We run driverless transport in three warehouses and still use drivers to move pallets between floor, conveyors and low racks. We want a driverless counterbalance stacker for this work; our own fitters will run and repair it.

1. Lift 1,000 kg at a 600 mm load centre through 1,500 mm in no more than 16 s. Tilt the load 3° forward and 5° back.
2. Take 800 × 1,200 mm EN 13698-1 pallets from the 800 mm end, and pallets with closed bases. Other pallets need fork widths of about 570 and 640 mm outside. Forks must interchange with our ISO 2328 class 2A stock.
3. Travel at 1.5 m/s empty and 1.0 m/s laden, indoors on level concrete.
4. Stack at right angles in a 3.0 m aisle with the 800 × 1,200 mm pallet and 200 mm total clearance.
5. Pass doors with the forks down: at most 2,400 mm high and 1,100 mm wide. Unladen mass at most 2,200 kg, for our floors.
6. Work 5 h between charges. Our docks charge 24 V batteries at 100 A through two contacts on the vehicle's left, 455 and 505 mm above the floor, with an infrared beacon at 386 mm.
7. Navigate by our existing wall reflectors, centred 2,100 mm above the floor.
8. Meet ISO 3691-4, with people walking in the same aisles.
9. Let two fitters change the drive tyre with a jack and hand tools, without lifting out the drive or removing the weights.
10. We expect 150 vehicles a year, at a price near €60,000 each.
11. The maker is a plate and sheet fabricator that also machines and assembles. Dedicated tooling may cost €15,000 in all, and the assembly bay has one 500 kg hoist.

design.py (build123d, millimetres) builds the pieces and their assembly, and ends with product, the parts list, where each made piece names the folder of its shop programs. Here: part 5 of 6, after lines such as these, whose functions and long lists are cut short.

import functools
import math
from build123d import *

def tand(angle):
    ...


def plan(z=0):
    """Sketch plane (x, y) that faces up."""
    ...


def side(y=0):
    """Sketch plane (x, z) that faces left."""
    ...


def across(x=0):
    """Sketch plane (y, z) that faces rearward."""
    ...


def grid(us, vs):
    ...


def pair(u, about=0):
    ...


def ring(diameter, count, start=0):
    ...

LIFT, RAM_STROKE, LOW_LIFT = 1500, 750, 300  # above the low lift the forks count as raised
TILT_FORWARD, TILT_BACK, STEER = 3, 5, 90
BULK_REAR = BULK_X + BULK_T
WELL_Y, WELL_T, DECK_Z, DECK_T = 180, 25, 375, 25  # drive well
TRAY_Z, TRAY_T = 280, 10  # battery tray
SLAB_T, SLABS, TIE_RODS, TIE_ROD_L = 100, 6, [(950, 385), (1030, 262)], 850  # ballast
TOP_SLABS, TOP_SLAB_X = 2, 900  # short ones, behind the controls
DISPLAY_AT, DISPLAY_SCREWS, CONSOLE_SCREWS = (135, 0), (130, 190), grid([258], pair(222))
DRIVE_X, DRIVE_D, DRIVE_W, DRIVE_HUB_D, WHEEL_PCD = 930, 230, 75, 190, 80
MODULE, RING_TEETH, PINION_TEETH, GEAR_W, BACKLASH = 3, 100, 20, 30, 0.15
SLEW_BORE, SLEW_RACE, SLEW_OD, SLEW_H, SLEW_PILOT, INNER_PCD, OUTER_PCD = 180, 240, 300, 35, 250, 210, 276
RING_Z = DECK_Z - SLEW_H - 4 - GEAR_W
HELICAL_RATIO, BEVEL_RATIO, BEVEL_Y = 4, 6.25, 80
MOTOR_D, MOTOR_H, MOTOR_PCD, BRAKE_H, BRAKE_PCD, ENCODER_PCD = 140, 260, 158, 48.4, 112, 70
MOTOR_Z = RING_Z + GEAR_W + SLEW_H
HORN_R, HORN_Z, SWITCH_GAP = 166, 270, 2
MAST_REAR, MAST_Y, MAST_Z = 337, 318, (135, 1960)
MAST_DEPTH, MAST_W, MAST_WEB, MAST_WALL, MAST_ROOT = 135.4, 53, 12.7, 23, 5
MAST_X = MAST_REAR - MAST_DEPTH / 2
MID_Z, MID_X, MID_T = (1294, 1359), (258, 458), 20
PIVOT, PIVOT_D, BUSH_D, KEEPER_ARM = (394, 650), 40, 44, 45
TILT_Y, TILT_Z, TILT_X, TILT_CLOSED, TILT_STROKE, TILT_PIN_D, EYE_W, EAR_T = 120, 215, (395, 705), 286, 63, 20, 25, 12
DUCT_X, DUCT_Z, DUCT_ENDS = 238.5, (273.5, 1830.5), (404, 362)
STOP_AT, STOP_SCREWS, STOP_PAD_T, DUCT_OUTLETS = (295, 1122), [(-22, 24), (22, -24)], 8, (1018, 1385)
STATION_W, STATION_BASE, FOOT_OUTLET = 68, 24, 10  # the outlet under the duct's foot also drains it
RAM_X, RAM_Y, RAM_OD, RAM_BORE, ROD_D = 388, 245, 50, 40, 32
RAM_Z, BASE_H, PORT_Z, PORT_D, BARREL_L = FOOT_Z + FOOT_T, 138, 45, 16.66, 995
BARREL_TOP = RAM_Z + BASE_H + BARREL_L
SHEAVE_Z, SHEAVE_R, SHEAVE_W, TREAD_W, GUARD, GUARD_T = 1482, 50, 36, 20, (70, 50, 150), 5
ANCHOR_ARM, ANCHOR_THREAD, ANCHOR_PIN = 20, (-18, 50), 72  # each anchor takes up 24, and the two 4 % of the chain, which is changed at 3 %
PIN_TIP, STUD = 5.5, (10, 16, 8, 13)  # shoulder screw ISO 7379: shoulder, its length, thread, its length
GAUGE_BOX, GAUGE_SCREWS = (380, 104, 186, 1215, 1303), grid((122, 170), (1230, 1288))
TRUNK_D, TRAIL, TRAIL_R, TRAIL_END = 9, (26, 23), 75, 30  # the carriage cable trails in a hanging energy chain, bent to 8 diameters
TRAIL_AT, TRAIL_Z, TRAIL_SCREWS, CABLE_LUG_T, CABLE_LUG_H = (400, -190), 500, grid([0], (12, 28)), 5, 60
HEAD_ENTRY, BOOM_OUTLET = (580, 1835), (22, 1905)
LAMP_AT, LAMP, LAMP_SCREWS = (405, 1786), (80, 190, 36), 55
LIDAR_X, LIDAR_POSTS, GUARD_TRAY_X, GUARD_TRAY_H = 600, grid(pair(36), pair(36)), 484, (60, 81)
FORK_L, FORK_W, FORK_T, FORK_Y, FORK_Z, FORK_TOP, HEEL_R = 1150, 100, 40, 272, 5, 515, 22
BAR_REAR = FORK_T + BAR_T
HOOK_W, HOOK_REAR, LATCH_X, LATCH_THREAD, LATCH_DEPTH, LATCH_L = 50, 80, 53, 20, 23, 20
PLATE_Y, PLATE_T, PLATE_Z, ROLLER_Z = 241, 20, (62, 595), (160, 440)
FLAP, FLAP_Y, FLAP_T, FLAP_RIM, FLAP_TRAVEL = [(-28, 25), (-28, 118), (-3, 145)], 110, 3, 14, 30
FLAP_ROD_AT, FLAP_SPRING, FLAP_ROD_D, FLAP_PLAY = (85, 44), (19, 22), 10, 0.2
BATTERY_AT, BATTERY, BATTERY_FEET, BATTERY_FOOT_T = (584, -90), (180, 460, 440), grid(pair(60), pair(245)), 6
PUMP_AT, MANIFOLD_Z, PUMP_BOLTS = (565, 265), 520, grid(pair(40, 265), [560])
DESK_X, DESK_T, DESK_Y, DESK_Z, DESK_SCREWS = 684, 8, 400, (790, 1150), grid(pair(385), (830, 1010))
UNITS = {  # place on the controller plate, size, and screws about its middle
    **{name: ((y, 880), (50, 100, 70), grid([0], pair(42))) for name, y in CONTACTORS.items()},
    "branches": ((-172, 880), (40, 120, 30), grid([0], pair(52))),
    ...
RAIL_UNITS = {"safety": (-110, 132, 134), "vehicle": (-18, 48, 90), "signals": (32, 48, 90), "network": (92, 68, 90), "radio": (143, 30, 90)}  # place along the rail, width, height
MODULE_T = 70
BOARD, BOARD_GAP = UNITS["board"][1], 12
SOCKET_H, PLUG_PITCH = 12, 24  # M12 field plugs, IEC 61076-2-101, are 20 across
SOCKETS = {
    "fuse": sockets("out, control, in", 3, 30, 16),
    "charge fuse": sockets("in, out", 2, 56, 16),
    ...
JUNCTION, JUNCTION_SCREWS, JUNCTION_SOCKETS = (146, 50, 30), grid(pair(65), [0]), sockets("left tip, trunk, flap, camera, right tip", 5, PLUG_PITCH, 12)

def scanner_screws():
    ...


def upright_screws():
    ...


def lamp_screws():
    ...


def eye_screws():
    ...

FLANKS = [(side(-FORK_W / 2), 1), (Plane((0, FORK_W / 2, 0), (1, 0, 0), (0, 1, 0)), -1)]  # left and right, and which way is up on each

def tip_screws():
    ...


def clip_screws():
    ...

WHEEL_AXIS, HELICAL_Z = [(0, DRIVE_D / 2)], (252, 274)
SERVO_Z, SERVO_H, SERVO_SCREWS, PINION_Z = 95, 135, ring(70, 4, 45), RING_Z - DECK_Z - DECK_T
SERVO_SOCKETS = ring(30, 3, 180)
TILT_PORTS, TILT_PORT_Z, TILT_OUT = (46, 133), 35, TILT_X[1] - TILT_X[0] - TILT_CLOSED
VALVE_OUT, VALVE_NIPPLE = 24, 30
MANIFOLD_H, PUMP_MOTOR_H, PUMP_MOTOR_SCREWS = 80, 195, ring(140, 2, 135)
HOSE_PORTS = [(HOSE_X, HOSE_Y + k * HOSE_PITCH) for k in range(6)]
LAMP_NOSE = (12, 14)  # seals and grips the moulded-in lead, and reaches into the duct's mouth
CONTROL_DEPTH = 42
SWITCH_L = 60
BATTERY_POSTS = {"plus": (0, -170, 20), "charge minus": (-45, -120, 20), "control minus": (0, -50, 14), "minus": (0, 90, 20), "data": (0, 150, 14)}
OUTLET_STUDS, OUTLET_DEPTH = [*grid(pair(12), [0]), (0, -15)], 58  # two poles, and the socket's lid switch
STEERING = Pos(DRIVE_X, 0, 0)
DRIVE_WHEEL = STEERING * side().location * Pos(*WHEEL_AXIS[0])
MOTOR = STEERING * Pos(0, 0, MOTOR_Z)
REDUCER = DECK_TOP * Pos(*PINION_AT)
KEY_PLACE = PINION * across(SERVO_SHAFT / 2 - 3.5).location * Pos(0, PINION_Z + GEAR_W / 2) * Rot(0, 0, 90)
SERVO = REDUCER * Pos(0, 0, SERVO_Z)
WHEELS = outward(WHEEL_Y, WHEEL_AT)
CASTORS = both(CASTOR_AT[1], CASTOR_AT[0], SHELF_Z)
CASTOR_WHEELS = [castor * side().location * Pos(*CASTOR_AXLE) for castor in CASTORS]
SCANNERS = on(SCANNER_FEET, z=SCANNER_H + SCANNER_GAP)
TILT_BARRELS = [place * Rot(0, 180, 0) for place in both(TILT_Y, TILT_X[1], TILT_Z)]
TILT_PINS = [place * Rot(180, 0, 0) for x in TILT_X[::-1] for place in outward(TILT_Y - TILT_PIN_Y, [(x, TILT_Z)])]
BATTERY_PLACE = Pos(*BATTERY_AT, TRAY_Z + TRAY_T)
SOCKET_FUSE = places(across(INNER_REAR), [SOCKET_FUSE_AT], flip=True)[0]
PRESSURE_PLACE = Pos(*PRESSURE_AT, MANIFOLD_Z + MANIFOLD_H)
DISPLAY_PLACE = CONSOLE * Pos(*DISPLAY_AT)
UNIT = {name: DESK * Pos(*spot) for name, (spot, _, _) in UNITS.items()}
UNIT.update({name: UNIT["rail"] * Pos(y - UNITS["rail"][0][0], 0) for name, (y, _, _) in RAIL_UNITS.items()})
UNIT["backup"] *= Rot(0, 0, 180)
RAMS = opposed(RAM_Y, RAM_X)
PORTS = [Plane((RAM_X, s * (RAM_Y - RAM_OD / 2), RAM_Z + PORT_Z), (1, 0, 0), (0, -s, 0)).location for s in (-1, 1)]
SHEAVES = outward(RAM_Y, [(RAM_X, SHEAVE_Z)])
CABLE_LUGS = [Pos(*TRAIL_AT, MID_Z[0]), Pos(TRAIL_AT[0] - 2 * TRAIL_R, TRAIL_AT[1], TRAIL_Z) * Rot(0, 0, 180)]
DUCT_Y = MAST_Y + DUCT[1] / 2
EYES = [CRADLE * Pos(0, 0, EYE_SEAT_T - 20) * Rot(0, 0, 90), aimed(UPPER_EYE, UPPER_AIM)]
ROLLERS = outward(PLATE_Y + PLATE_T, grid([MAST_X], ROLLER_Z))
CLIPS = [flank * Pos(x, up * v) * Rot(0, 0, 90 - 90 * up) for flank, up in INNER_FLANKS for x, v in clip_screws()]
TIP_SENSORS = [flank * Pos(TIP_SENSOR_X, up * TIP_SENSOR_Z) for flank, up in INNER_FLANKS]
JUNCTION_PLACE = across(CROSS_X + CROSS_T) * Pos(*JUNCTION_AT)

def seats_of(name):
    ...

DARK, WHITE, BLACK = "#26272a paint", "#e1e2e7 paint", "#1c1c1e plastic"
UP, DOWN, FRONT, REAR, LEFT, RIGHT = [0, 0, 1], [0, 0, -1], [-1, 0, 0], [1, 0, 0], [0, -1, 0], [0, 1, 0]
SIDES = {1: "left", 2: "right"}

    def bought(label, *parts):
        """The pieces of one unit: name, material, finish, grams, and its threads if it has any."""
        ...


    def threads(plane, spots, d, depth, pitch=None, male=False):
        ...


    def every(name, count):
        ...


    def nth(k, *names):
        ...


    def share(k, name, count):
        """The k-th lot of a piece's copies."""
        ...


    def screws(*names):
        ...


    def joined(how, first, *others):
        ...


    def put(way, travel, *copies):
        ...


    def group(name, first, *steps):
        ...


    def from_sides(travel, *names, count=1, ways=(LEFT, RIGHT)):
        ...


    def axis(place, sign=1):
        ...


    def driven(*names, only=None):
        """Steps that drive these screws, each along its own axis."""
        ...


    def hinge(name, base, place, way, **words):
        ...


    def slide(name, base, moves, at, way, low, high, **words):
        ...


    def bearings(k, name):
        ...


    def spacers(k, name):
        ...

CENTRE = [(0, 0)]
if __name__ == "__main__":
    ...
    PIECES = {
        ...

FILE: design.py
        **bought(
            "hot-rolled mast profile 135.4 x 53, web 12.7, 28.6 kg/m, for 88.4 combined rollers at 20 kN each, straightened, sawn to 1825 and tapped by its stockist",
            ("Upright", "structural steel S450J2", DARK, 52200, threads(across(MAST_DEPTH / 2), upright_screws(), 8, -12.5)),
        ),
        **bought("plastic energy chain 26 x 23, bend radius 75, 1.15 m, with end links and strain relief combs", ("Energy chain end", "pa6", BLACK, 18)),
        **bought("pack of shim rings 25 x 35, 2 thick, steel, DIN 988", ("Wheel spacer", "steel", "steel", 7.3), ("Axle shim", "steel", "steel", 7.3)),
        **bought("pack of shim rings 20 x 28, 2 thick, steel, DIN 988", ("Tilt pin shim", "steel", "steel", 4.7)),
        **bought("pack of shim rings 40 x 50, 2 thick, steel, DIN 988", ("Pivot shim", "steel", "steel", 11)),
        **bought("flanged plain bush 10 x 12 x 15, flange 18, plastic", ("Guide bush", "filled pa6 with solid lubricant", "dark grey plastic", 1)),
        **bought("shoulder screw 10 x 16, M8, ISO 7379, 12.9", ("Pin stud", "alloy steel 12.9", "blackened steel", 24, threads(plan(-2.8), CENTRE, STUD[2], 2.8 - STUD[3], male=True))),
        **bought("snap-in recessed pull 116 x 48 for 2 mm sheet", ("Panel pull", "abs", BLACK, 20)),
        **bought("shaft circlip DIN 471 25 x 1.2, groove 23.9 x 1.3", ("Axle circlip", "spring steel", "blackened steel", 1.8), ("Sheave circlip", "spring steel", "blackened steel", 1.8)),
        **bought("shaft circlip DIN 471 20 x 1.2, groove 19 x 1.3", ("Tilt pin circlip", "spring steel", "blackened steel", 1.3)),
        **bought("flange nut DIN 6923 M6", ("Cover nut", "steel", "zinc steel", 3.3, threads(plan(), CENTRE, 6, 6))),
        **bought("weld stud M6 x 20, ISO 13918 PT, steel 4.8, copper plated", ("Cover stud", "mild steel S235", "copper plated steel", 3.7, threads(plan(2), CENTRE, 6, 18, male=True))),
        **bought("brass board standoff M3, 12 high, with stud", ("Board standoff", "brass", "brass", 2.7, threads(plan(-0.75), CENTRE, 3, -5.25, male=True), threads(plan(BOARD_GAP), CENTRE, 3, -6))),
        **bought("parallel key DIN6885 A 6 x 6 x 25, steel C45", ("Pinion key", "steel C45", "bright steel", 6.7)),
        **bought("copper contact washer 8.4 x 16 x 3", ("Contact washer", "copper", "copper", 3.9)),
        **bought("shaft end washer M6, 28 x 2", ("Pinion washer", "steel", "zinc steel", 9)),
        **bought("large or penny washer ISO7093 M12, 37 x 3, zinc steel", ("Piston washer", "steel", "zinc steel", 22)),
        **bought("aluminium spacer M5, 14 x 25, black anodised", ("Lidar post", "aluminium", "#2a1618 paint", 9)),
        **bought("flanged composite bush 40 x 44 x 26, flange 53", ("Pivot bush", "mild steel strip with sintered bronze and PTFE lining", "tin-plated steel", 62)),
        **bought("hydraulic piston and rod seal 30 x 40 x 7, polyurethane u-cup, 93 Shore A, 250 bar", ("Piston seal", "polyurethane rubber AU", "blue", 3.7)),
        **bought("rod wiper 32 x 40 x 5, nitrile rubber on a steel case", ("Rod wiper", "rubber NBR", "black rubber", 5)),
        **bought("slit rubber grommet for a 16.5 hole in 3 mm sheet, bore 9", ("Boom grommet", "rubber", "black rubber", 2)),
        **bought("push-in rubber cable sleeve for a 56 hole, bore 52, 20 long", ("Mast cable sleeve", "rubber", "black rubber", 10)),
        **bought("push-in rubber cable sleeve for a 22 hole, bore 18, 20 long", ("Scanner cable sleeve", "rubber", "black rubber", 4), ("Guide sleeve", "rubber", "black rubber", 4)),
        **bought("push-in rubber cable sleeve for a 13 hole, bore 11, 3 long", ("Duct sleeve", "rubber", "black rubber", 0.4)),
        **bought("push-in rubber cable sleeve for a 22 hole, bore 18, 12 long", ("Tip cable sleeve", "rubber", "black rubber", 2.5)),
        **bought("push-in rubber cable sleeve for a 6 bore, bore 4.4, 8 long", ("Conduit ferrule", "rubber", "black rubber", 0.3)),
        **bought("push-in rubber edge trim for 35 x 20 x 2 box tube", ("Duct trim", "rubber", "black rubber", 1.5)),
        **bought("cable tie 4.8 x 250, nylon, 220 N", ("Cable tie", "pa6", BLACK, 1.3)),
        **bought("sintered breather M5, brass", ("Breather", "brass", DARK, 2.5, threads(plan(), CENTRE, 5, -4, male=True))),
        **bought("wire finger guard for a 120 mm fan", ("Fan guard", "steel", "chrome", 35)),
        **bought("rubber grommet for a 30 hole in 5 mm sheet, bore 22", ("Head grommet", "rubber", "black rubber", 6)),
        **bought("large or penny washer ISO7093 M6, 18 x 1.6, black steel", ("Top cover washer", "steel", "blackened steel", 2.8)),
        **bought("steel tube clip 8 mm for an M4 screw", ("Conduit clip", "steel", "blackened steel", 4.5)),
        **bought("thin nut M12 x 1, nickel-plated brass", ("Switch nut", "brass", "nickel", 4, threads(plan(), CENTRE, 12, 4, 1))),
        **bought("thin nut M18 x 1, nickel-plated brass", ("Dock sensor nut", "brass", "nickel", 8, threads(plan(), CENTRE, 18, 4, 1))),
        **bought("panel nut M22 x 1.5", ("Control nut", "pa6", "grey plastic", 3, threads(plan(), CENTRE, 22, 6, 1.5))),
        **bought("press-on tyre 140 x 90 x 110, hard polyurethane 70 Shore D on a steel band, 1750 kg", ("Wheel tyre", "polyurethane on steel", "#b8702e plastic", 1380)),
        **bought("press-on tyre 230 x 75 x 190, polyurethane 93 Shore A on a steel band, 1500 kg", ("Drive tyre", "polyurethane on steel", "#b8702e plastic", 2600)),
        **bought("spring-loaded swivel castor 100 x 32, plate 100 x 80, 250 kg, spring set to 30 kg", ("Castor plate", "steel", "zinc steel", 650), ("Castor fork", "steel", "zinc steel", 1100), ("Castor wheel", "polyurethane on iron", "#b8702e plastic", 850)),
        **bought(
            "helical-bevel wheel gearbox 25:1, 500 N m, 1500 kg wheel load, taper roller bearings, oil bath",
            ("Gearbox case", "ductile iron", "#4a4d52 paint", 24000, threads(plan(RING_Z), ring(INNER_PCD, 8, 22.5), 10, -20), threads(plan(MOTOR_Z), ring(MOTOR_PCD, 4, 45), 8, -22)),
            ("Gearbox output", "case-hardened steel", "steel", 3800, threads(plan(-8), ring(WHEEL_PCD, 5), 12, -16)),
            ("Gearbox layshaft", "case-hardened steel", "steel", 2400),
            ("Gearbox pinion", "case-hardened steel", "steel", 90),
        ),
        **bought("four-point slewing bearing 180 x 300 x 39, sealed", ("Slewing inner ring", "bearing steel", "steel", 5200), ("Slewing outer ring", "bearing steel", "steel", 7000, threads(plan(SLEW_H + 4), ring(OUTER_PCD, 8, 22.5), 8, -24))),
        **bought("AC traction motor 24 V 1.5 kW, 4.9 N m at 2900 rpm, 14 N m peak", ("Traction stator", "aluminium, iron and copper", "aluminium", 13000, threads(plan(MOTOR_H), ring(BRAKE_PCD, 3), 6, -15)), ("Traction rotor", "steel", "steel", 8500)),
        **bought(
            "spring-applied brake 16 N m, 24 V, bore 20, 128 x 48.4, with a latching hand release and a release switch",
            ("Brake body", "mild steel S235", "zinc steel", 2340, threads(plan(BRAKE_H), ring(ENCODER_PCD, 2, 90), 3, -8)),
            ("Brake disc", "steel hub, aluminium disc with linings", "black linings", 255),
            ("Brake lever", "mild steel S235", "zinc steel", 80),
        ),
        **bought("bearingless safety encoder, PL d, sine-cosine and 64-pulse outputs, 24 V 1 W", ("Traction encoder", "aluminium", BLACK, 150)),
        **bought(
            "planetary gearbox 40:1, 60 N m, shaft 20",
            ("Reducer case", "steel", "blackened steel", 1700, threads(plan(SERVO_Z), SERVO_SCREWS, 4, -10)),
            ("Reducer output", "case-hardened steel", "steel", 800, threads(plan(PINION_Z + 0.5), CENTRE, 6, 17.5)),
            ("Reducer sun", "case-hardened steel", "steel", 150),
        ),
        **bought("servo motor 24 V 400 W, 1.27 N m at 3000 rpm, multi-turn absolute encoder with a second, safe output", ("Steering stator", "aluminium, iron and copper", BLACK, 1100), ("Steering rotor", "steel", "steel", 550)),
        **bought("inductive proximity switch M12 x 1, 4 mm range, 24 V", ("Proximity switch", "brass", "nickel", 40, threads(plan(-1), CENTRE, 12, 1 - SWITCH_L, 1, male=True))),
        **bought("fail-safe inductive proximity switch M12 x 1, PL d, two tested outputs, 4 mm range, 24 V", ("Mast switch", "stainless steel", "stainless steel", 45, threads(plan(-1), CENTRE, 12, 1 - SWITCH_L, 1, male=True))),
        **bought("hydraulic cylinder 40/25 x 63, closed 286 between eye ends for 20 mm pins, 180 bar", ("Tilt barrel", "steel", DARK, 2034), ("Tilt rod", "steel, hard chromed", "chrome", 1279)),
        **bought("hose-burst valve in an elbow, R 3/8, 250 bar", ("Burst valve", "steel", "zinc steel", 130, threads(plan(), CENTRE, PORT_D, -11, male=True))),
        **bought(
            "hydraulic power unit 24 V 2.2 kW, gear pump 8.3 l/min, relief 140 bar, lift relief 115 bar, check valve, lowering valve in series with a monitored seat valve, tilt valve with load holding, 4.5 l tank with filter and breather",
            (
                "Pump manifold", "aluminium", "aluminium", 6900, threads(across(BULK_REAR), PUMP_BOLTS, 10, 24),
                threads(Plane((*PUMP_AT, MANIFOLD_Z + MANIFOLD_H)), PUMP_MOTOR_SCREWS, 8, -20), threads(Plane(PRESSURE_PLACE), CENTRE, 12, -14, 1.5),
            ),
            ("Pump tank", "HDPE", "white plastic", 4000),
            ("Pump motor", "steel and copper", "#1c1c1e paint", 9000),
        ),
        **bought("leaf chain LL1044, 15.875 pitch, 44 kN, with M12 anchor", ("Chain anchor", "alloy steel", "blackened steel", 116, threads(plan(ANCHOR_THREAD[0]), CENTRE, 12, ANCHOR_THREAD[1] - ANCHOR_THREAD[0], male=True)), ("Chain end", "alloy steel", "blackened steel", 112)),
        **bought("safety pressure sensor 160 bar, two channels, M12 x 1.5, 24 V", ("Pressure sensor", "stainless steel", "stainless steel", 90, threads(plan(), CENTRE, 12, -12, 1.5, male=True))),
        **bought("weld-in combined roller 88.4, stub 45, 44 high, ring 30 wide, radial 28 kN, side roller set by shims", ("Roller stub", "mild steel S235", DARK, 800), ("Roller", "bearing steel", "steel", 950)),
        **bought(
            "fork arm 100 x 40 x 1150, ISO 2328 class 2A, type-tested to ISO 2330, with its hooks, tapped for a tip sensor",
            ("Fork", "alloy steel 42CrMo4", DARK, 43000, *[threads(flank, [(x, up * z) for x, z in spots], d, -depth) for flank, up in FLANKS for spots, d, depth in ((clip_screws(), 4, 8), (tip_screws(), 3, 7))]),
            ("Top hook", "alloy steel 42CrMo4", DARK, 560, threads(plan(FORK_TOP), [(LATCH_X, 0)], LATCH_THREAD, -LATCH_DEPTH, 1.5)),
            ("Bottom hook", "alloy steel 42CrMo4", DARK, 540),
        ),
        **bought("fork latch plunger M20 x 1.5, sprung pin 16", ("Latch body", "steel", "blackened steel", 25, threads(plan(-1), CENTRE, LATCH_THREAD, 1 - LATCH_L, 1.5, male=True)), ("Latch pin", "steel", "blackened steel", 75)),
        **bought("lithium iron phosphate battery 24 V 200 Ah, 300 A peak, with management board, protection and thermistors", ("Battery", "steel case", "#30343a paint", 70000)),
        **bought("bolt-down fuse 250 A in its holder, with a 20 A control fuse", ("Main fuse", "pa6", BLACK, 180)),
        **bought("covered fuse block with an 80 A and a 5 A fuse on one stud", ("Branch fuse block", "pa6", BLACK, 150)),
        **bought("bolt-down fuse 125 A in its covered holder", ("Charging fuse", "pa6", BLACK, 130)),
        **bought("DC contactor 250 A with a mirror contact, coil 24 V 10 W with varistor", ("Contactor", "pa6", BLACK, 650)),
        **bought("battery disconnect switch 24 V 300 A, flange mount, lockable", ("Disconnect body", "pa6", BLACK, 260), ("Disconnect knob", "pa6", "#d02820 plastic", 25)),
        **bought("charging socket 24 V 100 A, two poles, finger-proof, with a sprung lid and a two-channel lid switch", ("Charging socket body", "pa6", BLACK, 180), ("Charging socket lid", "pa6", BLACK, 15)),
        **bought("AC motor controller 24 V 250 A, CAN, logic supply, safe torque off", ("Traction controller", "aluminium", BLACK, 1900)),
        **bought("servo drive 24 V 60 A peak, CAN, logic supply, safe torque off", ("Steering controller", "aluminium", BLACK, 750)),
        **bought("DC pump motor controller 24 V 200 A, CAN, logic supply, three valve outputs, separate enable inputs for motor and valves", ("Pump controller", "aluminium", BLACK, 900)),
        **bought("isolated DC converter 24 V to 24 V, 100 W", ("Converter", "aluminium", "aluminium", 500)),
        **bought("fanless navigation computer 24 V 45 W", ("Navigation computer", "aluminium", "#55585e paint", 1500)),
        **bought("top-hat rail 35 x 7.5 EN 60715, 360 long", ("Mounting rail", "steel", "zinc steel", 122)),
        **bought("safety controller 24 V 8 W, PL e, with speed monitor, twelve safe 2 A outputs and rail clip", ("Safety controller", "pc", "#e0b020 plastic", 900)),
        **bought("vehicle controller 24 V 6 W, CAN, with rail clip", ("Vehicle controller", "pc", "grey plastic", 300)),
        **bought("input-output controller 24 V 2 W, CAN, 8 ports of 2 A, with rail clip", ("Signal module", "pc", "grey plastic", 220)),
        **bought("Ethernet switch 24 V, 8 ports with power, with rail clip", ("Ethernet switch", "aluminium", "#30343a paint", 300)),
        **bought("WLAN radio 24 V 5 W with two stub antennas and rail clip", ("Radio", "aluminium", "#30343a paint", 220)),
        **bought("safety laser scanner 24 V 4 W, 275 degrees", ("Scanner body", "aluminium", DARK, 480, threads(plan(), scanner_screws(), 5, -13)), ("Scanner window", "pc", "#8c1418 plastic", 130), ("Scanner cap", "aluminium", DARK, 90)),
        **bought("compact safety laser scanner 24 V 4 W", ("Rear scanner body", "aluminium", DARK, 220, threads(plan(), scanner_screws(), 5, 13)), ("Rear scanner window", "pc", "#8c1418 plastic", 50)),
        **bought("navigation lidar 24 V 10 W, 360 degrees", ("Lidar body", "aluminium", "#1c1c1e paint", 700, threads(plan(), LIDAR_POSTS, 5, 10)), ("Lidar window", "pc", "#a8323a plastic", 110), ("Lidar cap", "aluminium", "#1c1c1e paint", 90)),
        **bought("3D obstacle sensor 24 V 6 W", ("Obstacle sensor", "aluminium", "#1c1c1e paint", 220, threads(plan(), eye_screws(), 4, 9)), ("Sensor shield", "aluminium", "#b8babf paint", 45)),
        **bought("3D pallet camera 24 V 5 W", ("Pallet camera", "aluminium", "#1c1c1e paint", 110, threads(plan(), grid(pair(30), [0]), 5, 11))),
        **bought("fork tip photoelectric sensor 24 V", ("Tip sensor", "zinc alloy", "#1c1c1e paint", 20)),
        **bought("sensor junction box with Ethernet inputs, 5 M12 sockets", ("Junction box", "pa6", BLACK, 180)),
        **bought("draw-wire height sensor 1000 mm, 24 V, CAN", ("Height sensor", "aluminium", "#1c1c1e paint", 500, threads(across(GAUGE_BOX[0] + 3), GAUGE_SCREWS, 4, 10))),
        **bought("wire end M4 for a draw-wire sensor", ("Wire eye", "brass", "nickel", 6, threads(plan(), CENTRE, 4, 10, male=True))),
        **bought("inclinometer 24 V, CAN", ("Inclinometer", "aluminium", "#1c1c1e paint", 90)),
        **bought("infrared docking sensor 24 V, M18 neck", ("Dock sensor", "abs", BLACK, 45, threads(plan(), CENTRE, 18, -25, 1, male=True)), ("Dock sensor window", "pc", "#7a2026 plastic", 1)),
        **bought(
            "wall-mount LED signal lamp 24 V 4 W, three colours, sealed, with a moulded-in 5 m lead",
            ("Lamp body", "abs", "#dcdde2 plastic", 230, threads(plan(), [(x - LAMP_AT[0], z - LAMP_AT[1]) for x, z in lamp_screws()], 4, 9)),
            ("Red lens", "pc", "#b01c28 plastic", 15),
            ("Amber lens", "pc", "#d07a1e plastic", 15),
            ("Green lens", "pc", "#28b450 plastic", 15),
        ),
        **bought("EPDM fender strip 40 x 15, 430 long", ("Bumper strip", "rubber", "black rubber", 300)),
        **bought("self-adhesive LED light bar 24 V 3 W", ("Light strip", "pc", "#1c2c38 plastic", 30)),
        **bought(
            "emergency stop station 68 x 68, 54 mm head, 2 NC, M16 entry",
            ("Station base", "abs", BLACK, 71, threads(side(-STATION_W / 2), [(0, STATION_BASE / 2)], 16, -10, 1.5)),
            ("Station lid", "abs", "#e0a020 plastic", 54),
            ("Station head", "pa6", "#d02820 plastic", 22),
        ),
        **bought("one-piece emergency stop button 22 mm, 40 mm head, 2 NC", ("Stop button body", "pa6", BLACK, 30, threads(plan(), CENTRE, 22, -14, 1.5, male=True)), ("Stop button head", "pa6", "#d02820 plastic", 14)),
        **bought("one-piece key switch 22 mm, 2 NO", ("Key switch body", "pa6", BLACK, 40, threads(plan(), CENTRE, 22, -14, 1.5, male=True)), ("Key", "pa6", BLACK, 8)),
        **bought("one-piece key selector 22 mm, automatic or manual, 1 NO and 1 positively opening NC", ("Mode switch body", "pa6", BLACK, 40, threads(plan(), CENTRE, 22, -14, 1.5, male=True)), ("Mode key", "pa6", BLACK, 6)),
        **bought("panel socket 22 mm, 12 poles, capped, for a hold-to-run hand pendant", ("Pendant socket", "brass", "nickel", 45, threads(plan(), CENTRE, 22, -14, 1.5, male=True))),
        **bought("one-piece selector switch 22 mm, spring return, 1 NO", ("Selector body", "pa6", BLACK, 28, threads(plan(), CENTRE, 22, -14, 1.5, male=True)), ("Selector grip", "pa6", BLACK, 5)),
        **bought("touch panel 10 inch, 24 V 8 W", ("Display case", "aluminium", "#1c1c1e paint", 600, threads(plan(), grid(pair(DISPLAY_SCREWS[0] / 2), pair(DISPLAY_SCREWS[1] / 2)), 4, 7.5)), ("Display glass", "glass", "#101418 plastic", 80)),
        **bought("cabinet fan 120 mm, 24 V 7 W", ("Fan frame", "pbt, glass-filled", BLACK, 180), ("Fan rotor", "pbt, glass-filled", BLACK, 124)),
        **bought("voice speaker 24 V 5 W", ("Speaker", "abs", BLACK, 140)),
    }

    for name in ("Axle circlip", "Sheave circlip", "Tilt pin circlip", "Cable tie"):
        PIECES[name]["flexible"] = True

    BODIES = {
        "chassis": ["Bulkhead-1"],
        **{f"{s} wheel": [*nth(k, "Wheel hub", "Wheel tyre"), *share(k, "Wheel bearing outer ring", 2)] for k, s in SIDES.items()},
        **{f"{s} castor": nth(k, "Castor fork") for k, s in SIDES.items()},
        **{f"{s} castor wheel": nth(k, "Castor wheel") for k, s in SIDES.items()},
        "steering": [*nth(1, "Gearbox case", "Steering ring gear", "Slewing inner ring", "Traction stator", "Brake body", "Brake lever", "Traction encoder"), *screws("Gearbox screw", "Motor screw", "Brake screw", "Encoder screw")],
        "drive wheel": [*nth(1, "Gearbox output", "Drive hub", "Drive tyre"), *screws("Wheel bolt")],
        "layshaft": nth(1, "Gearbox layshaft"),
        "traction rotor": nth(1, "Traction rotor", "Gearbox pinion", "Brake disc"),
        "steering pinion": nth(1, "Reducer output", "Pinion key", "Steering pinion", "Pinion washer", "Pinion screw"),
        "steering rotor": nth(1, "Steering rotor", "Reducer sun"),
        **{f"{s} tilt barrel": nth(k, "Tilt barrel") for k, s in SIDES.items()},
        **{f"{s} tilt rod": nth(k, "Tilt rod") for k, s in SIDES.items()},
        "mast": [
            *every("Upright", 2), *every("Lift stop", 2), "Bottom tie-1", "Top tie-1", *every("Pivot lug", 2), *every("Pivot bush", 2), *every("Mast ear", 4), *every("Tie arm", 2), "Tie bar-1",
            "Tie fender-1", *every("Ram stay", 2), *every("Ram saddle", 2), *every("Cable duct", 2), *every("Duct foot", 2), *every("Duct head", 2),
            *every("Duct trim", 4), *every("Duct sleeve", 5), *every("Cable tie", 2), *every("Breather", 2), *every("Cable gland", 2),
            *nth(1, "Boom grommet", "Cable lug", "Energy chain end", "Switch lug", "Mast switch"), "Switch nut-3", *share(1, "Energy chain screw", 2),
            *every("Station pad", 2), *every("Station base", 2), *every("Station lid", 2), *every("Station head", 2), "Gauge box-1", "Height sensor-1", "Inclinometer-1",
            *every("Ram base", 2), *every("Ram barrel", 2), *every("Ram gland", 2), *every("Rod wiper", 2), *every("Burst valve", 2), *every("Ram strap", 2), *every("Strap nut", 4),
            *[copy for name in ("Chain lug", "Chain anchor", "Chain end", "Anchor nut", "Anchor lock nut") for copy in share(1, name, 2)], *share(2, "Tilt pin", 2), *share(2, "Tilt pin shim", 2), *share(2, "Tilt pin circlip", 2),
            *nth(1, "Head shell", "Head face", "Head roof", "Head lid", "Lidar pedestal", "Lidar tray", "Lidar body", "Lidar window", "Lidar cap"), *every("Cheek rib", 2), *every("Lidar post", 4), *every("Head grommet", 3), *every("Obstacle sensor", 2),
            *nth(1, "Boom", "Boom end", "Sensor stalk", "Sensor pad", "Sensor blade", "Sensor cradle", "Sensor shield", "Lamp body", "Red lens", "Amber lens", "Green lens"),
            *screws("Ram foot screw", "Lift stop screw", "Fender screw", "Station screw", "Lamp screw", "Gauge screw", "Inclinometer screw", "Lid screw", "Lidar screw", "Pedestal screw", "Lower eye screw", "Upper eye screw", "Cradle screw"),
        ],
        **{
            f"{s} ram": [
                *nth(k, "Ram rod", "Ram piston", "Piston seal", "Piston O-ring", "Piston washer", "Piston bolt", "Stop tube", "Head stud", "Head block", "Chain keeper", "Sheave pin", "Sheave circlip", "Pin stud"),
                *share(k, "Sheave guard", 2), *share(k, "Sheave spacer", 2), *share(k, "Sheave bearing inner ring", 2), *nth(1, "Wire tab", "Wire eye", "Wire eye nut") * (s == "right"),
            ]
            for k, s in SIDES.items()
        },
        **{f"{s} sheave": [f"Sheave-{k}", *share(k, "Sheave bearing outer ring", 2)] for k, s in SIDES.items()},
        "carriage": [
            "Top bar-1", "Bottom bar-1", *every("Carriage post", 2), *every("Roller plate", 2), *every("Lift striker", 2), "Cross plate-1", *every("Roller stub", 4), *every("Fork", 2), *every("Top hook", 2), *every("Bottom hook", 2),
            *every("Latch body", 2), *every("Latch pin", 2), *every("Fork conduit", 2), *every("Conduit clip", 6), *every("Tip sensor", 2),
            *every("Conduit ferrule", 4), *every("Tip cable sleeve", 2), "Backrest frame-1", "Backrest rail-1", *every("Backrest bar", 4),
            "Flap guide-1", *every("Guide tube", 2), *every("Guide bush", 4), "Guide sleeve-1", *every("Flap spring", 2),
            "Pallet camera-1", "Junction box-1", *nth(2, "Proximity switch", "Switch nut", "Cable lug", "Energy chain end"), *share(2, "Energy chain screw", 2),
            *[copy for name in ("Chain lug", "Chain anchor", "Chain end", "Anchor nut", "Anchor lock nut") for copy in share(2, name, 2)],
            *screws("Backrest screw", "Guide screw", "Camera screw", "Junction screw", "Clip screw", "Tip sensor screw"),
        ],
        **{f"roller {k}": nth(k, "Roller") for k in range(1, 5)},
        "flap": ["Pallet flap-1", *every("Flap cheek", 2), *every("Flap rod", 2), "Flap vane-1", *screws("Vane screw")],
    }

    JOINS = [
        *joined("weld", "Bulkhead-1", *nth(1, "Floor plate", "Battery tray", "Left skirt", "Right skirt", "Left frame", "Right frame", "Left hood", "Right hood"), *every("Inner cheek", 2), *every("Pivot bracket", 2), *every("Pivot gusset", 4), *every("Front horn", 2)),
        *joined("weld", "Cross wall-1", "Floor plate-1", *every("Chassis ear", 4), *every("Well wall", 2), *every("Ballast shelf", 2)),
        *joined("weld", "Rear rail-1", "Left frame-1", "Right frame-1", *every("Rear horn", 2)),
        *joined("weld", "Left skirt-1", "Right skirt-1"),
        *joined("weld", "Floor plate-1", *every("Inner cheek", 2), "Left cheek-1", "Right cheek-1"),
        *joined("weld", "Bumper-1", *every("Bay kerb", 2)),
        *joined("weld", "Wheel hatch-1", "Bumper-1", "Bay roof-1", *every("Bay kerb", 2)),
        *joined("weld", "Tie bar-1", *every("Tie arm", 2), *share(1, "Chain lug", 2), "Gauge box-1", "Cable lug-1"),
        *joined("weld", "Roller plate-1", "Cable lug-2"),
        *joined("weld", "Upright-2", "Switch lug-1"),
        *joined("weld", "Bottom tie-1", *every("Upright", 2), *every("Pivot lug", 2), *every("Mast ear", 4)),
        *joined("weld", "Head shell-1", *every("Upright", 2), *every("Cheek rib", 2), *nth(1, "Top tie", "Head face", "Head roof", "Boom")),
        *joined("weld", "Boom end-1", "Boom-1", "Sensor stalk-1"),
        *joined("weld", "Sensor stalk-1", "Sensor pad-1"),
        *joined("weld", "Wire tab-1", "Sheave guard-4"),
        *joined("weld", "Backrest rail-1", "Backrest frame-1", *every("Backrest bar", 4)),
        *joined("weld", "Backrest frame-1", *every("Backrest bar", 4)),
        *joined("weld", "Pallet flap-1", *every("Flap cheek", 2), *every("Flap rod", 2)),

        *joined("weld", "Flap guide-1", *every("Guide tube", 2)),
        *joined("snap", "Front panel-1", "Panel pull-1"),
        *joined("glue", "Display case-1", "Display glass-1"),
        *joined("glue", "Bumper-1", *every("Bumper strip", 2)),
        *joined("press", "Pump manifold-1", "Pump tank-1"),
        *joined("press", "Bulkhead-1", *every("Mast cable sleeve", 2), *share(1, "Scanner cable sleeve", 2)),
        *joined("press", "Drive deck-1", "Scanner cable sleeve-3"),
        *joined("press", "Flap guide-1", "Guide sleeve-1"),
        *joined("press", "Duct foot-2", "Duct sleeve-5"),
        *joined("press", "Cross plate-1", *every("Tip cable sleeve", 2)),
        *joined("tie", "Tie bar-1", *every("Cable tie", 2)),
        *joined("press", "Drive hub-1", "Drive tyre-1"),
        *joined("press", "Traction rotor-1", "Gearbox pinion-1", "Brake disc-1"),
        *joined("press", "Steering rotor-1", "Reducer sun-1"),  # a clamping collet grips the motor shaft
        *joined("clamp", "Mounting rail-1", *nth(1, "Safety controller", "Vehicle controller", "Signal module", "Ethernet switch", "Radio")),
    ]
    for k, s in SIDES.items():
        S = s.title()
        JOINS += [
            *joined("weld", f"{S} skirt-1", *nth(1, "Floor plate", "Cross wall", "Battery tray", f"{S} frame", f"{S} cheek"), *nth(k, "Ballast shelf", "Well wall")),
            *joined("weld", f"Well wall-{k}", *nth(k, "Steering stop", "Ballast shelf")),
            *joined("weld", f"{S} frame-1", f"Plate lug-{k}"),
            *joined("weld", f"{S} hood-1", f"{S} cheek-1", *nth(k, "Inner cheek", "Scanner bracket")),
            *joined("weld", f"Pivot bracket-{k}", *share(k, "Pivot gusset", 2)),
            *joined("weld", f"Pivot pin-{k}", f"Pin keeper-{k}"),
            *joined("weld", f"{S} cover-1", *share(k, "Cover stud", 3)),
            *joined("weld", f"Upright-{k}", "Top tie-1", *nth(k, "Cheek rib", "Pivot lug", "Tie arm", "Ram stay", "Cable duct", "Duct foot", "Duct head", "Station pad")),
            *joined("weld", f"Cable duct-{k}", *nth(k, "Duct foot", "Duct head")),
            *joined("weld", f"Ram stay-{k}", *nth(k, "Tie arm", "Ram saddle")),
            *joined("weld", f"Ram barrel-{k}", f"Ram base-{k}"),
            *joined("weld", f"Head block-{k}", *share(k, "Sheave guard", 2)),
            *joined("weld", *share(k, "Sheave guard", 2)),
            *joined("weld", f"Chain keeper-{k}", *share(k, "Sheave guard", 2)),
            *joined("weld", f"Carriage post-{k}", "Top bar-1", "Bottom bar-1"),
            *joined("weld", f"Roller plate-{k}", *nth(1, "Top bar", "Bottom bar", "Cross plate"), *nth(k, "Carriage post", "Lift striker"), f"Chain lug-{k + 2}", *share(k, "Roller stub", 2)),
            *joined("press", f"Wheel hub-{k}", f"Wheel tyre-{k}", *share(k, "Wheel bearing outer ring", 2)),
            *joined("press", f"Sheave-{k}", *share(k, "Sheave bearing outer ring", 2)),
            *joined("press", f"Pivot lug-{k}", f"Pivot bush-{k}"),
            *joined("press", f"Ram gland-{k}", f"Rod wiper-{k}"),
            *joined("press", f"Ram piston-{k}", f"Piston seal-{k}"),  # stretched over the piston and held by the washer
            *joined("press", f"Guide tube-{k}", f"Guide bush-{k}", f"Guide bush-{k + 2}"),
            *joined("press", f"Cable duct-{k}", *share(k, "Duct sleeve", 2)),
            *[[f"{name}-{k}", trim, "press"] for name, trim in zip(("Duct foot", "Duct head"), share(k, "Duct trim", 2))],
            *joined("press", f"Fork conduit-{k}", *share(k, "Conduit ferrule", 2)),
            *joined("rests", f"Stop tube-{k}", f"Ram piston-{k}"),
            *joined("glue", f"{S} skirt-1", f"Light strip-{k}"),
            *joined("clamp", f"Fork conduit-{k}", *share(k, "Conduit clip", 3)),
        ]

    JOINTS = [
        hinge("steering", "chassis", STEERING * Pos(0, 0, RING_Z + GEAR_W), UP, range=[-STEER, STEER]),
        hinge("drive wheel", "steering", DRIVE_WHEEL, LEFT),
        hinge("layshaft", "steering", STEERING * Pos(0, BEVEL_Y, HELICAL_Z[0]), UP),
        hinge("traction rotor", "steering", MOTOR, UP),
        hinge("steering pinion", "chassis", REDUCER, UP),
        hinge("steering rotor", "chassis", SERVO, UP),
        {**hinge("tilt", "chassis", Pos(PIVOT[0], 0, PIVOT[1]), RIGHT, range=[-TILT_FORWARD, TILT_BACK], after={"lift": 150}), "moves": "mast"},
        slide("lift", "mast", "carriage", (MAST_X, 0, ROLLER_Z[0]), UP, 0, LIFT),
        slide("flap", "carriage", "flap", (BAR_REAR, 0, FLAP_ROD_AT[1]), REAR, 0, FLAP_TRAVEL),
        *[hinge(f"roller {k}", "carriage", place, LEFT) for k, place in enumerate(ROLLERS, 1)],
    ]
    for k, s in SIDES.items():
        JOINTS += [
            hinge(f"{s} wheel", "chassis", WHEELS[k - 1], LEFT),
            hinge(f"{s} castor", "chassis", CASTORS[k - 1], UP),  # its fork also gives 10 mm on the spring
            hinge(f"{s} castor wheel", f"{s} castor", CASTOR_WHEELS[k - 1], LEFT),
            hinge(f"{s} tilt barrel", "chassis", TILT_BARRELS[k - 1], RIGHT),
            slide(f"{s} tilt rod", f"{s} tilt barrel", f"{s} tilt rod", TILT_PINS[k + 1].position, FRONT, -TILT_OUT, TILT_STROKE - TILT_OUT),
            slide(f"{s} ram", "mast", f"{s} ram", (RAMS[k - 1] * Pos(0, 0, BARREL_TOP)).position, UP, 0, RAM_STROKE),
            hinge(f"{s} sheave", f"{s} ram", SHEAVES[k - 1], LEFT),
        ]

    ORDER = [
        {"put": ["Floor plate-1"]},
        put(UP, 50, "Bulkhead-1"), put(REAR, 50, "Cross wall-1"), put(FRONT, 20, *every("Chassis ear", 4)), put(REAR, 50, *every("Well wall", 2)),
        put(UP, 150, *every("Steering stop", 2)), put(UP, 250, *every("Ballast shelf", 2)), put(UP, 800, "Battery tray-1"),
        put(LEFT, 300, "Left skirt-1"), put(RIGHT, 300, "Right skirt-1"), put(LEFT, 100, "Left frame-1"), put(RIGHT, 100, "Right frame-1"),
        put(UP, 100, "Rear rail-1"), put(UP, 260, *every("Plate lug", 2), *every("Front horn", 2), *every("Rear horn", 2)),
        put(FRONT, 260, *every("Inner cheek", 2)), put(LEFT, 50, "Left cheek-1"), put(RIGHT, 50, "Right cheek-1"), put(FRONT, 550, "Left hood-1", "Right hood-1"),
        put(FRONT, 100, *every("Pivot bracket", 2)), put(FRONT, 150, *every("Pivot gusset", 4)), put(UP, 50, *every("Scanner bracket", 2)),
        put(FRONT, 30, *every("Mast cable sleeve", 2), *share(1, "Scanner cable sleeve", 2)),
        *[
            step
            for k, s in SIDES.items()
            for step in (group(f"{s} wheel", f"Wheel hub-{k}", put(LEFT, 100, f"Wheel tyre-{k}"), *bearings(k, "Wheel"), *spacers(k, "Wheel")), put(DOWN, 150, f"@{s} wheel"))
        ],
        *from_sides(140, "Wheel axle"), *from_sides(20, "Axle shim", ways=(RIGHT, LEFT)), *from_sides(20, "Axle circlip", ways=(RIGHT, LEFT)),
        *[put(DOWN, 150, *nth(k, "Castor plate", "Castor fork", "Castor wheel")) for k in SIDES], *driven("Castor bolt"),
        put(REAR, 120, "Proximity switch-1"), {"put": ["Switch nut-1"], "path": [[-80, 0, 0], [0, TILT_Y, TILT_Z - HORN_Z], [-250, 0, 0]]},
        *[put(FRONT, 350, *nth(k, "Tilt barrel", "Tilt rod")) for k in SIDES], *from_sides(65, "Tilt pin", ways=(RIGHT, LEFT)), *from_sides(20, "Tilt pin shim"), *from_sides(20, "Tilt pin circlip"),
        *[
            {"put": [f"Ballast slab-{(k - 1) * SLABS + n + 1}"], "path": [[0, 0, (SLABS - n) * SLAB_T], [0, inward * (WELL_Y + WELL_T + 10), 0], [0, 0, 400]]}
            for n in range(SLABS)
            for k, inward in zip(SIDES, (1, -1))
        ],
        *[
            {"put": [f"Top slab-{(k - 1) * TOP_SLABS + n + 1}"], "path": [[0, inward * (WELL_Y + WELL_T + 10), 0], [0, 0, 400]]}
            for n in range(TOP_SLABS)
            for k, inward in zip(SIDES, (1, -1))
        ],
        put(UP, TIE_ROD_L + 10, *every("Tie rod", 4)), put(UP, 40, *every("Tie rod washer", 4)), put(UP, 40, *every("Tie rod nut", 4)),
        group(
            "drive unit",
            nth(1, "Gearbox case", "Gearbox output", "Gearbox layshaft", "Gearbox pinion"),
            group("drive wheel", "Drive hub-1", put(LEFT, 90, "Drive tyre-1")), put(LEFT, 160, "@drive wheel"), *driven("Wheel bolt"),
            put(UP, 80, "Steering ring gear-1"), put(UP, 50, "Slewing inner ring-1", "Slewing outer ring-1"), *driven("Gearbox screw"),
            put(UP, 140, "Traction stator-1", "Traction rotor-1"), *driven("Motor screw"), put(UP, 80, *nth(1, "Brake body", "Brake disc", "Brake lever")), *driven("Brake screw"),
            put(UP, 30, "Traction encoder-1"), *driven("Encoder screw"), put(UP, 380, "Drive deck-1"), *driven("Slewing screw"),
            put(UP, 110, *nth(1, "Reducer case", "Reducer output", "Reducer sun")), *driven("Reducer screw"), put(axis(KEY_PLACE), 6, "Pinion key-1"),
            put(DOWN, 40, "Steering pinion-1"), put(DOWN, 20, "Pinion washer-1"), *driven("Pinion screw"), put(UP, 40, "Steering stator-1", "Steering rotor-1"), *driven("Servo screw"),
        ),
        put(UP, 1150, "@drive unit"), *driven("Deck screw"), put(UP, 30, "Scanner cable sleeve-3"),
        put(REAR, 70, "Disconnect body-1", "Disconnect knob-1"), put(REAR, 70, "Charging socket body-1", "Charging socket lid-1"), *driven("Outlet screw"),
        put(FRONT, 20, "Charging fuse-2"), *driven("Socket fuse screw"),
        # the six hoses are tightened on the power unit before it is lowered in, and on the tilt cylinders through the floor's windows
        group("power unit", "Pump manifold-1", put(DOWN, 200, "Pump tank-1"), put(UP, 80, "Pump motor-1"), *driven("Pump motor screw"), put(UP, 20, "Pressure sensor-1")),
        put(UP, 900, "@power unit"), *driven("Pump bolt"), put(UP, 900, "Battery-1"), *driven("Battery screw"),
        group(
            "controls",
            "Controller plate-1",
            put(REAR, 20, "Mounting rail-1"), *driven("Rail screw"), *[put(RIGHT, 380, f"{name}-1") for name in ("Safety controller", "Vehicle controller", "Signal module", "Ethernet switch", "Radio")],
            put(REAR, 20, *nth(1, "Main fuse", "Branch fuse block", "Charging fuse"), *every("Contactor", 4), *every("Board standoff", 4)),
            put(REAR, 20, *nth(1, "Traction controller", "Steering controller", "Pump controller", "Converter", "Navigation computer")),
            *driven("Unit screw"), put(REAR, 20, "Distribution board-1"), *driven("Board screw"),
        ),
        put(UP, 400, "@controls"), *driven("Plate screw"),
        put(FRONT, 100, "Front panel-1"), *driven("Front panel screw"), put(FRONT, 25, "Panel pull-1"),
        group(
            "mast",
            "Bottom tie-1",
            put(FRONT, 50, *every("Upright", 2)), put(REAR, 50, "Top tie-1"), put(UP, 30, *every("Mast ear", 4)), put(REAR, 100, *every("Pivot lug", 2)), *from_sides(40, "Tie arm"), put(REAR, 50, "Tie bar-1"),
            *from_sides(40, "Ram stay"), *from_sides(60, "Ram saddle", ways=(RIGHT, LEFT)), put(DOWN, 30, *share(1, "Chain lug", 2)), put(FRONT, 100, "Cable lug-1", "Gauge box-1", "Switch lug-1"),
            *from_sides(40, "Cable duct"), *from_sides(40, "Duct foot", "Duct head", "Station pad"),
            group("head", "Head shell-1", put(FRONT, 90, *every("Cheek rib", 2)), put(UP, 200, "Head face-1"), put(UP, 30, "Head roof-1"), put(REAR, 30, "Boom-1"), put(REAR, 30, "Boom end-1"), put(REAR, 30, "Sensor stalk-1"), put(REAR, 30, "Sensor pad-1")),
            put(REAR, 200, "@head"), *from_sides(40, "Pivot bush"), put(REAR, 12, *every("Duct trim", 4)),
            *[{"put": share(k, "Duct sleeve", 2), "path": [[3.2, 0, 0], [0, 25 * out, 0]]} for k, out in zip(SIDES, (-1, 1))], put(DOWN, 10, "Duct sleeve-5"),
            group(
                "carriage",
                "Bottom bar-1",
                put(UP, 30, *every("Carriage post", 2)), put(UP, 30, "Top bar-1"), put(REAR, 30, *every("Roller plate", 2)), put(UP, 150, "Cross plate-1"), put(REAR, 30, *every("Lift striker", 2), *share(2, "Chain lug", 2)), put(RIGHT, 20, "Cable lug-2"),
                # the stubs are welded in bare, and the rollers fitted after coating
                *[put(axis(place), 40, *nth(k, "Roller stub", "Roller")) for k, place in enumerate(ROLLERS, 1)], put(REAR, 30, *every("Tip cable sleeve", 2)), put(REAR, 30, "Energy chain end-2"), *driven("Energy chain screw", only=(3, 4)),
                *[
                    step
                    for k, s in SIDES.items()
                    for step in (
                        group(f"{s} conduit", f"Fork conduit-{k}", *[put(FRONT, 1000, copy) for copy in share(k, "Conduit clip", 3)[::-1]], *[put(way, 12, copy) for way, copy in zip((FRONT, UP), share(k, "Conduit ferrule", 2))]),
                        group(
                            f"{s} fork",
                            nth(k, "Fork", "Top hook", "Bottom hook"),
                            put(axis(CLIPS[3 * k - 1]), 30, f"@{s} conduit"), *driven("Clip screw", only=range(3 * k - 2, 3 * k + 1)),
                            put(axis(TIP_SENSORS[k - 1]), 30, f"Tip sensor-{k}"), *driven("Tip sensor screw", only=(2 * k - 1, 2 * k)),
                        ),
                        put((LEFT, RIGHT)[k - 1], 200, f"@{s} fork"),
                        put(UP, 70, *nth(k, "Latch body", "Latch pin")),
                    )
                ],
                group("backrest", "Backrest frame-1", put(FRONT, 60, "Backrest rail-1"), put(FRONT, 60, *every("Backrest bar", 4))), put(UP, 480, "@backrest"), *driven("Backrest screw"),
                group("flap guide", "Flap guide-1", put(REAR, 100, *every("Guide tube", 2)), put(FRONT, 20, *share(1, "Guide bush", 2)), put(REAR, 25, *share(2, "Guide bush", 2), "Guide sleeve-1")),
                put(REAR, 80, "@flap guide"), *driven("Guide screw"), put(REAR, 70, "Proximity switch-2"), put(FRONT, 30, "Switch nut-2"),
                group("flap", "Pallet flap-1", put(REAR, 30, *every("Flap cheek", 2), *every("Flap rod", 2)), put(REAR, 145, *every("Flap spring", 2))), put(FRONT, 145, "@flap"), put(REAR, 20, "Flap vane-1"), *driven("Vane screw"),
                put(FRONT, 30, "Pallet camera-1"), put(REAR, 30, "Junction box-1"), *driven("Camera screw", "Junction screw"),
                *[
                    step
                    for k in (3, 4)
                    for step in (group(f"anchor {k}", nth(k, "Chain anchor", "Chain end"), put(DOWN, 50, f"Anchor lock nut-{k}")), put(UP, 60, f"@anchor {k}"), put(DOWN, 30, f"Anchor nut-{k}"))
                ],
            ),
            put(UP, 2000, "@carriage"), put(REAR, 30, *every("Lift stop", 2)), *driven("Lift stop screw"), put(RIGHT, 40, "Mast switch-1"), put(RIGHT, 45, "Switch nut-3"),
            *[
                step
                for k, s in SIDES.items()
                for step in (
                    group(f"anchor {k}", nth(k, "Chain anchor", "Chain end"), put(DOWN, 50, f"Anchor lock nut-{k}")), put(UP, 60, f"@anchor {k}"), put(DOWN, 30, f"Anchor nut-{k}"),
                    group(
                        f"{s} rod",
                        f"Ram rod-{k}",
                        put(DOWN, 240, f"Stop tube-{k}"), group(f"{s} piston", f"Ram piston-{k}", put(UP, 10, f"Piston O-ring-{k}")), put(DOWN, 20, f"@{s} piston"),
                        put(DOWN, 20, f"Piston seal-{k}"), put(DOWN, 20, f"Piston washer-{k}"), *driven("Piston bolt", only=[k]),
                    ),
                    group(f"{s} sheave", f"Sheave-{k}", *bearings(k, "Sheave"), *spacers(k, "Sheave")),
                    group(
                        f"{s} ram head",
                        f"Head block-{k}",
                        *[put(way, 40, copy) for copy, way in zip(share(k, "Sheave guard", 2), (LEFT, RIGHT)[:: 3 - 2 * k])], put(FRONT, 60, f"Chain keeper-{k}"), *[put(LEFT, 20, "Wire tab-1")] * (s == "right"),
                        put(FRONT, 100, f"@{s} sheave"), put((LEFT, RIGHT)[k - 1], 70, f"Sheave pin-{k}"), put((RIGHT, LEFT)[k - 1], 20, f"Sheave circlip-{k}"),
                    ),
                    group(
                        f"{s} ram",
                        f"Ram base-{k}",
                        put(UP, 20, f"Ram barrel-{k}"), put(UP, 1100, f"@{s} rod"), put(UP, 170, f"Ram gland-{k}"), put(UP, 130, f"Rod wiper-{k}"),
                        put(UP, 40, f"Head stud-{k}"), put(UP, 40, f"@{s} ram head"),
                    ),
                    put(UP, 2000, f"@{s} ram"),
                )
            ],
            *driven("Ram foot screw"), *[{"put": [f"Ram strap-{k}"], "path": [[0, 25 * inward, 0], [0, 0, -120], [0, 120 * inward, 0]]} for k, inward in zip(SIDES, (1, -1))],
            *from_sides(20, "Strap nut", count=2), *from_sides(30, "Burst valve", ways=(RIGHT, LEFT)), *from_sides(8, "Breather"),
            *from_sides(20, "Pin stud", ways=(RIGHT, LEFT)), put(FRONT, 30, "Energy chain end-1"), *driven("Energy chain screw", only=(1, 2)),
            put(DOWN, 100, "Height sensor-1"), *driven("Gauge screw"), put(DOWN, 20, "Wire eye-1"), put(UP, 20, "Wire eye nut-1"), put(REAR, 20, "Inclinometer-1"), *driven("Inclinometer screw"),
            put(LEFT, 70, "Tie fender-1"), *driven("Fender screw"),
            *[
                step
                for k, s in SIDES.items()
                for step in (group(f"{s} station", nth(k, "Station base", "Station lid", "Station head"), put(DOWN, 15, f"Cable gland-{k}")), put((LEFT, RIGHT)[k - 1], 30, f"@{s} station"))
            ],
            *driven("Station screw"), {"put": nth(1, "Lamp body", "Red lens", "Amber lens", "Green lens"), "path": [[LAMP_NOSE[1], 0, 0], [0, -30, 0]]},
            put(RIGHT, 120, *screws("Lamp screw")), put(FRONT, 20, "Head grommet-3"), put(UP, 20, "Head lid-1"), *driven("Lid screw"),
            put(RIGHT, 20, "Head grommet-1"), put(UP, 20, "Head grommet-2"), put(REAR, 20, "Boom grommet-1"), put(UP, 20, "Lidar pedestal-1"),
            group("lidar", "Lidar tray-1", put(UP, 90, *every("Lidar post", 4)), put(UP, 90, *nth(1, "Lidar body", "Lidar window", "Lidar cap")), *driven("Lidar screw")), put(UP, 30, "@lidar"), *driven("Pedestal screw"),
            group("lower sensor", "Sensor cradle-1", put(axis(EYES[0]), 50, "Obstacle sensor-1", "Sensor shield-1"), *driven("Lower eye screw")), put(axis(EYES[0]), 100, "@lower sensor"), *driven("Cradle screw"),
            put(axis(EYES[1]), 20, "Sensor blade-1"), put(axis(EYES[1]), 40, "Obstacle sensor-2"), *driven("Upper eye screw"), {"put": [*every("Cable tie", 2)], "in_place": "tied"},
        ),
        put(FRONT, 1200, "@mast"), *[{"put": [f"Pivot shim-{k}"], "path": [[0, 0, 75], [-60, 0, 0], [0, 200 * out, 0]]} for k, out in zip(SIDES, (-1, 1))],
        *[step for k, s in SIDES.items() for step in (group(f"{s} pivot", f"Pivot pin-{k}", put((LEFT, RIGHT)[k - 1], 20, f"Pin keeper-{k}")), put((LEFT, RIGHT)[k - 1], 70, f"@{s} pivot"))],
        *driven("Keeper screw"), put(RIGHT, 65, "Tilt pin-3"), put(LEFT, 65, "Tilt pin-4"),
        *[{"put": [f"Tilt pin shim-{k}"], "path": [[0, 12 * out, 0], [0, 0, 70], [0, -TILT_Y * out, 0], [0, 0, 2000]]} for k, out in ((3, -1), (4, 1))], put(LEFT, 20, "Tilt pin circlip-3"), put(RIGHT, 20, "Tilt pin circlip-4"),
        *[put(axis(place * Rot(0, -90, 0)), 120, *nth(k, "Scanner body", "Scanner window", "Scanner cap")) for k, place in enumerate(SCANNERS, 1)], put(UP, 12, *every("Levelling screw", 6)), *driven("Scanner screw"),
        group(
            "tail",
            "Bumper-1",
            put(UP, 30, "Wheel hatch-1"), put(REAR, 80, *every("Bay kerb", 2), "Bay roof-1"), put(REAR, 180, *every("Bumper strip", 2)),
            put(REAR, 90, "Rear scanner body-1", "Rear scanner window-1"), *driven("Rear scanner screw"),
        ),
        put(REAR, 200, "@tail"), *driven("Hatch screw"),
        *from_sides(20, "Light strip"),
        *[step for k, s in SIDES.items() for step in (group(f"{s} cover", f"{s.title()} cover-1", put((RIGHT, LEFT)[k - 1], 20, *share(k, "Cover stud", 3))), put((LEFT, RIGHT)[k - 1], 200, f"@{s} cover"))],
        *[put(way, 20, nut) for k, way in zip(SIDES, (RIGHT, LEFT)) for nut in share(k, "Cover nut", 3)], *driven("Side cover screw"),
        group(
            "charger",
            "Charging block-1",
            put(LEFT, 20, *every("Charging pad", 2)), put(RIGHT, 20, *every("Contact washer", 2)), *driven("Pad screw", "Pad terminal bolt"), put(RIGHT, 20, "Charging plate-1"), *driven("Block screw"),
            put(LEFT, 40, "Dock sensor-1", "Dock sensor window-1"), put(RIGHT, 30, "Dock sensor nut-1"),
        ),
        put(LEFT, 50, "@charger"), *driven("Charging plate screw"),
        group(
            "rear cover",
            "Rear cover-1",
            put(FRONT, 20, "Fan frame-1", "Fan rotor-1"), put(FRONT, 20, "Fan guard-1", "Speaker-1"), *driven("Fan screw", "Speaker screw"), put(FRONT, 20, *every("Fan nut", 6)),
            put(REAR, 50, "Pendant socket-1"), put(FRONT, 45, "Control nut-6"),
        ),
        put(REAR, 100, "@rear cover"), *driven("Rear cover screw"),
        group(
            "top cover",
            "Top cover-1",
            *[put(axis(DISPLAY_PLACE), 60, *nth(k, "Stop button body", "Stop button head")) for k in SIDES], put(axis(DISPLAY_PLACE), 60, "Key switch body-1", "Key-1"),
            put(axis(DISPLAY_PLACE), 60, "Mode switch body-1", "Mode key-1"), put(axis(DISPLAY_PLACE), 60, "Selector body-1", "Selector grip-1"), put(axis(DISPLAY_PLACE, -1), 45, *every("Control nut", 5)),
            put(axis(DISPLAY_PLACE), 30, "Display case-1", "Display glass-1"), *driven("Display screw"),
        ),
        {"put": ["@top cover"], "path": [[0, 0, 125], [800, 0, 0]]}, put(UP, 30, *share(1, "Top cover washer", 2)), put(axis(DISPLAY_PLACE), 20, *share(2, "Top cover washer", 2)), *driven("Top cover screw"),
    ]

    LEAD, RED, PHASE, DATA, HOSE = "black rubber", "red rubber", "orange rubber", "green rubber", "#151515 rubber"
    UNDER_PLATE, BESIDE_PLATE, LOOM_Z, SIDE_WAY = DESK_Z[0] - 10, DESK_Y + 12, 1110, 385

    def cable(d, finish, *route):
        """Straight runs between corners (x, y, z) or (x, y, z, radius); a name in the route is the body that carries what follows."""
        body, corners = "chassis", []
        for item in route:
            body, corners = (item, corners) if isinstance(item, str) else (body, [*corners, (body, Vector(*tuple(item)[:3]), (*item, 3.1 * d)[3])])
        ways = [(b[1] - a[1]).normalized() for a, b in zip(corners, corners[1:])]
        through = [(*corners[0][:2], ways[0])]
        for (body, corner, radius), u, v in zip(corners[1:], ways, [*ways[1:], ways[-1]]):
            reach = radius * tand(u.get_angle(v) / 2)
            through += [point for point in ((body, corner - u * reach, u), (body, corner + v * reach, v))[: 1 + (reach > 0.5)] if (point[1] - through[-1][1]).length > 0.5]
        return {"d": d, "finish": finish, "through": [[body, [round(v, 1) for v in at], [round(v, 3) for v in way]] for body, at, way in through]}

    def out_of(place, height, length):
        """A socket and the corner in front of it."""
        return [(place * Pos(0, 0, z)).position for z in (height, height + length)]

    def plug(name, lane):
        """A socket on the controller plate, and the corner at the depth at which its cable runs."""
        unit, socket = name.split(": ")
        high = MODULE_T + SOCKET_H if unit in RAIL_UNITS else UNITS[unit][1][2] + (BOARD_GAP if unit == "board" else SOCKET_H)
        return out_of(UNIT[unit] * Pos(*SOCKETS[unit][socket][:2]), high, lane - DESK_X - DESK_T - high)

    def link(d, finish, a, b, lane):
        return cable(d, finish, *plug(a, lane), *plug(b, lane)[::-1])

    def beneath(d, finish, name, lane, *route):
        """From a socket forward under the plate."""
        return cable(d, finish, *plug(name, lane), (lane, Vector(route[0]).Y, UNDER_PLATE), *route)

    def post(name):
        return out_of(BATTERY_PLACE * Pos(*BATTERY_POSTS[name][:2]), BATTERY[2] + SOCKET_H, UNDER_PLATE - TRAY_Z - TRAY_T - BATTERY[2] - SOCKET_H)[::-1]

    def behind(d, finish, name, lane, *route):
        """From a socket to something at the rear."""
        return cable(d, finish, *plug(name, lane), *route)

    def forward(d, finish, name, lane, s, k, z, *route):
        """Round the plate's left (s = -1) or right edge, clear of the battery's way out, and down that side to z, as the k-th cable there."""
        x, y, level = 530 + 10 * k, s * BESIDE_PLATE, LOOM_Z - 8 * k
        return cable(d, finish, *plug(name, lane), (lane, y, level), (x, y, level), (x, s * SIDE_WAY, 900), (x, s * SIDE_WAY, z), *route)

    def into_duct(d, finish, name, lane, s, k, inside, row, *route):
        """On through the bulkhead into the duct's foot; the loop under the battery tray is the slack for tilting."""
        y, foot = s * (DUCT_Y + row), DUCT_Z[0] + inside
        return forward(d, finish, name, lane, s, k, 125, (BULK_REAR + 35, y, foot - 42), "mast", (DUCT_ENDS[0] + 16, y, foot), (DUCT_X + inside, y, foot), *route)

    def up_mast(d, finish, name, lane, s, k, inside, row, z, *route):
        return into_duct(d, finish, name, lane, s, k, inside, row, (DUCT_X + inside, s * (DUCT_Y + row), z), *route)

    def over_tie(y, x, z=DUCT_OUTLETS[1]):
        """From the duct's upper outlet along the tie arm to the tie bar."""
        return [(MID_X[0] + 30, y, z), (MAST_REAR + 20, y, ON_TIE), (x, y, ON_TIE)]

    def to_head(name, lane, k, inside, row, *route):
        y, z = DUCT_Y + row, DUCT_Z[1] - inside
        return up_mast(6, DATA, name, lane, 1, k, inside, row, z, (HEAD_ENTRY[0] - 60, y, z), (HEAD_ENTRY[0] + row, y + 12, z), (HEAD_ENTRY[0] + row, MAST_Y - 50, z), *route)

    def junction(name, length):
        return out_of(JUNCTION_PLACE * Pos(*JUNCTION_SOCKETS[name][:2]), JUNCTION[2] + SOCKET_H, length)

    def console(place, depth=CONTROL_DEPTH):
        return out_of(place, -depth, -25)[::-1]

    def outlet(place, k):
        return out_of(place * Pos(*OUTLET_STUDS[k]), -OUTLET_DEPTH, -70)[::-1]

    def socket_fuse(name):
        return out_of(SOCKET_FUSE * Pos(*SOCKETS["charge fuse"][name][:2]), UNITS["charge fuse"][1][2] + SOCKET_H, 78)

    def trailing():
        """The energy chain from the mast's end link to the carriage's. Its bight rises half as far as the carriage, as the rams do."""
        fixed, moving = ((lug * Pos(0, 0, -TRAIL_END)).position for lug in CABLE_LUGS)
        return [fixed, "left ram", *[(end.X, end.Y, moving.Z - TRAIL_END - TRAIL_R, TRAIL_R) for end in (fixed, moving)], "carriage", moving]

    def over_sheave(y):
        """From behind the ram's head to its front."""
        return [(x, y, SHEAVE_Z + SHEAVE_R, SHEAVE_R) for x in pair(SHEAVE_R, RAM_X)[::-1]]

    def pad(k, y):
        at = (seats_of("Pad terminal bolt")[k] * Pos(0, 0, 5.3)).position
        return [(at.X, y, at.Z), at]

    def hose(d, k, z, *route):
        return cable(d, HOSE, (*HOSE_PORTS[k], MANIFOLD_Z - 20), (*HOSE_PORTS[k], z), *route)

    def tilt_hose(k, z, barrel, port):
        return hose(10, k, z, f"{SIDES[barrel + 1]} tilt barrel", *out_of(TILT_BARRELS[barrel] * Pos(TILT_PORTS[port], 0), TILT_PORT_Z, TILT_Z - TILT_PORT_Z - z)[::-1])

    ON_TIE, BOOM_Z, NIPPLES = MID_Z[1] + 6, BOOM_OUTLET[1], [(port * Pos(VALVE_NIPPLE, 0, VALVE_OUT)).position for port in PORTS]
    SERVO_PLUGS = [out_of(SERVO * Pos(*spot), SERVO_H + 14, 110)[::-1] for spot in SERVO_SOCKETS]

    TRUNK_PLUG, TRUNK_TOPS = junction("trunk", 106), [(lug * Pos(0, 0, CABLE_LUG_H + 60)).position for lug in CABLE_LUGS]
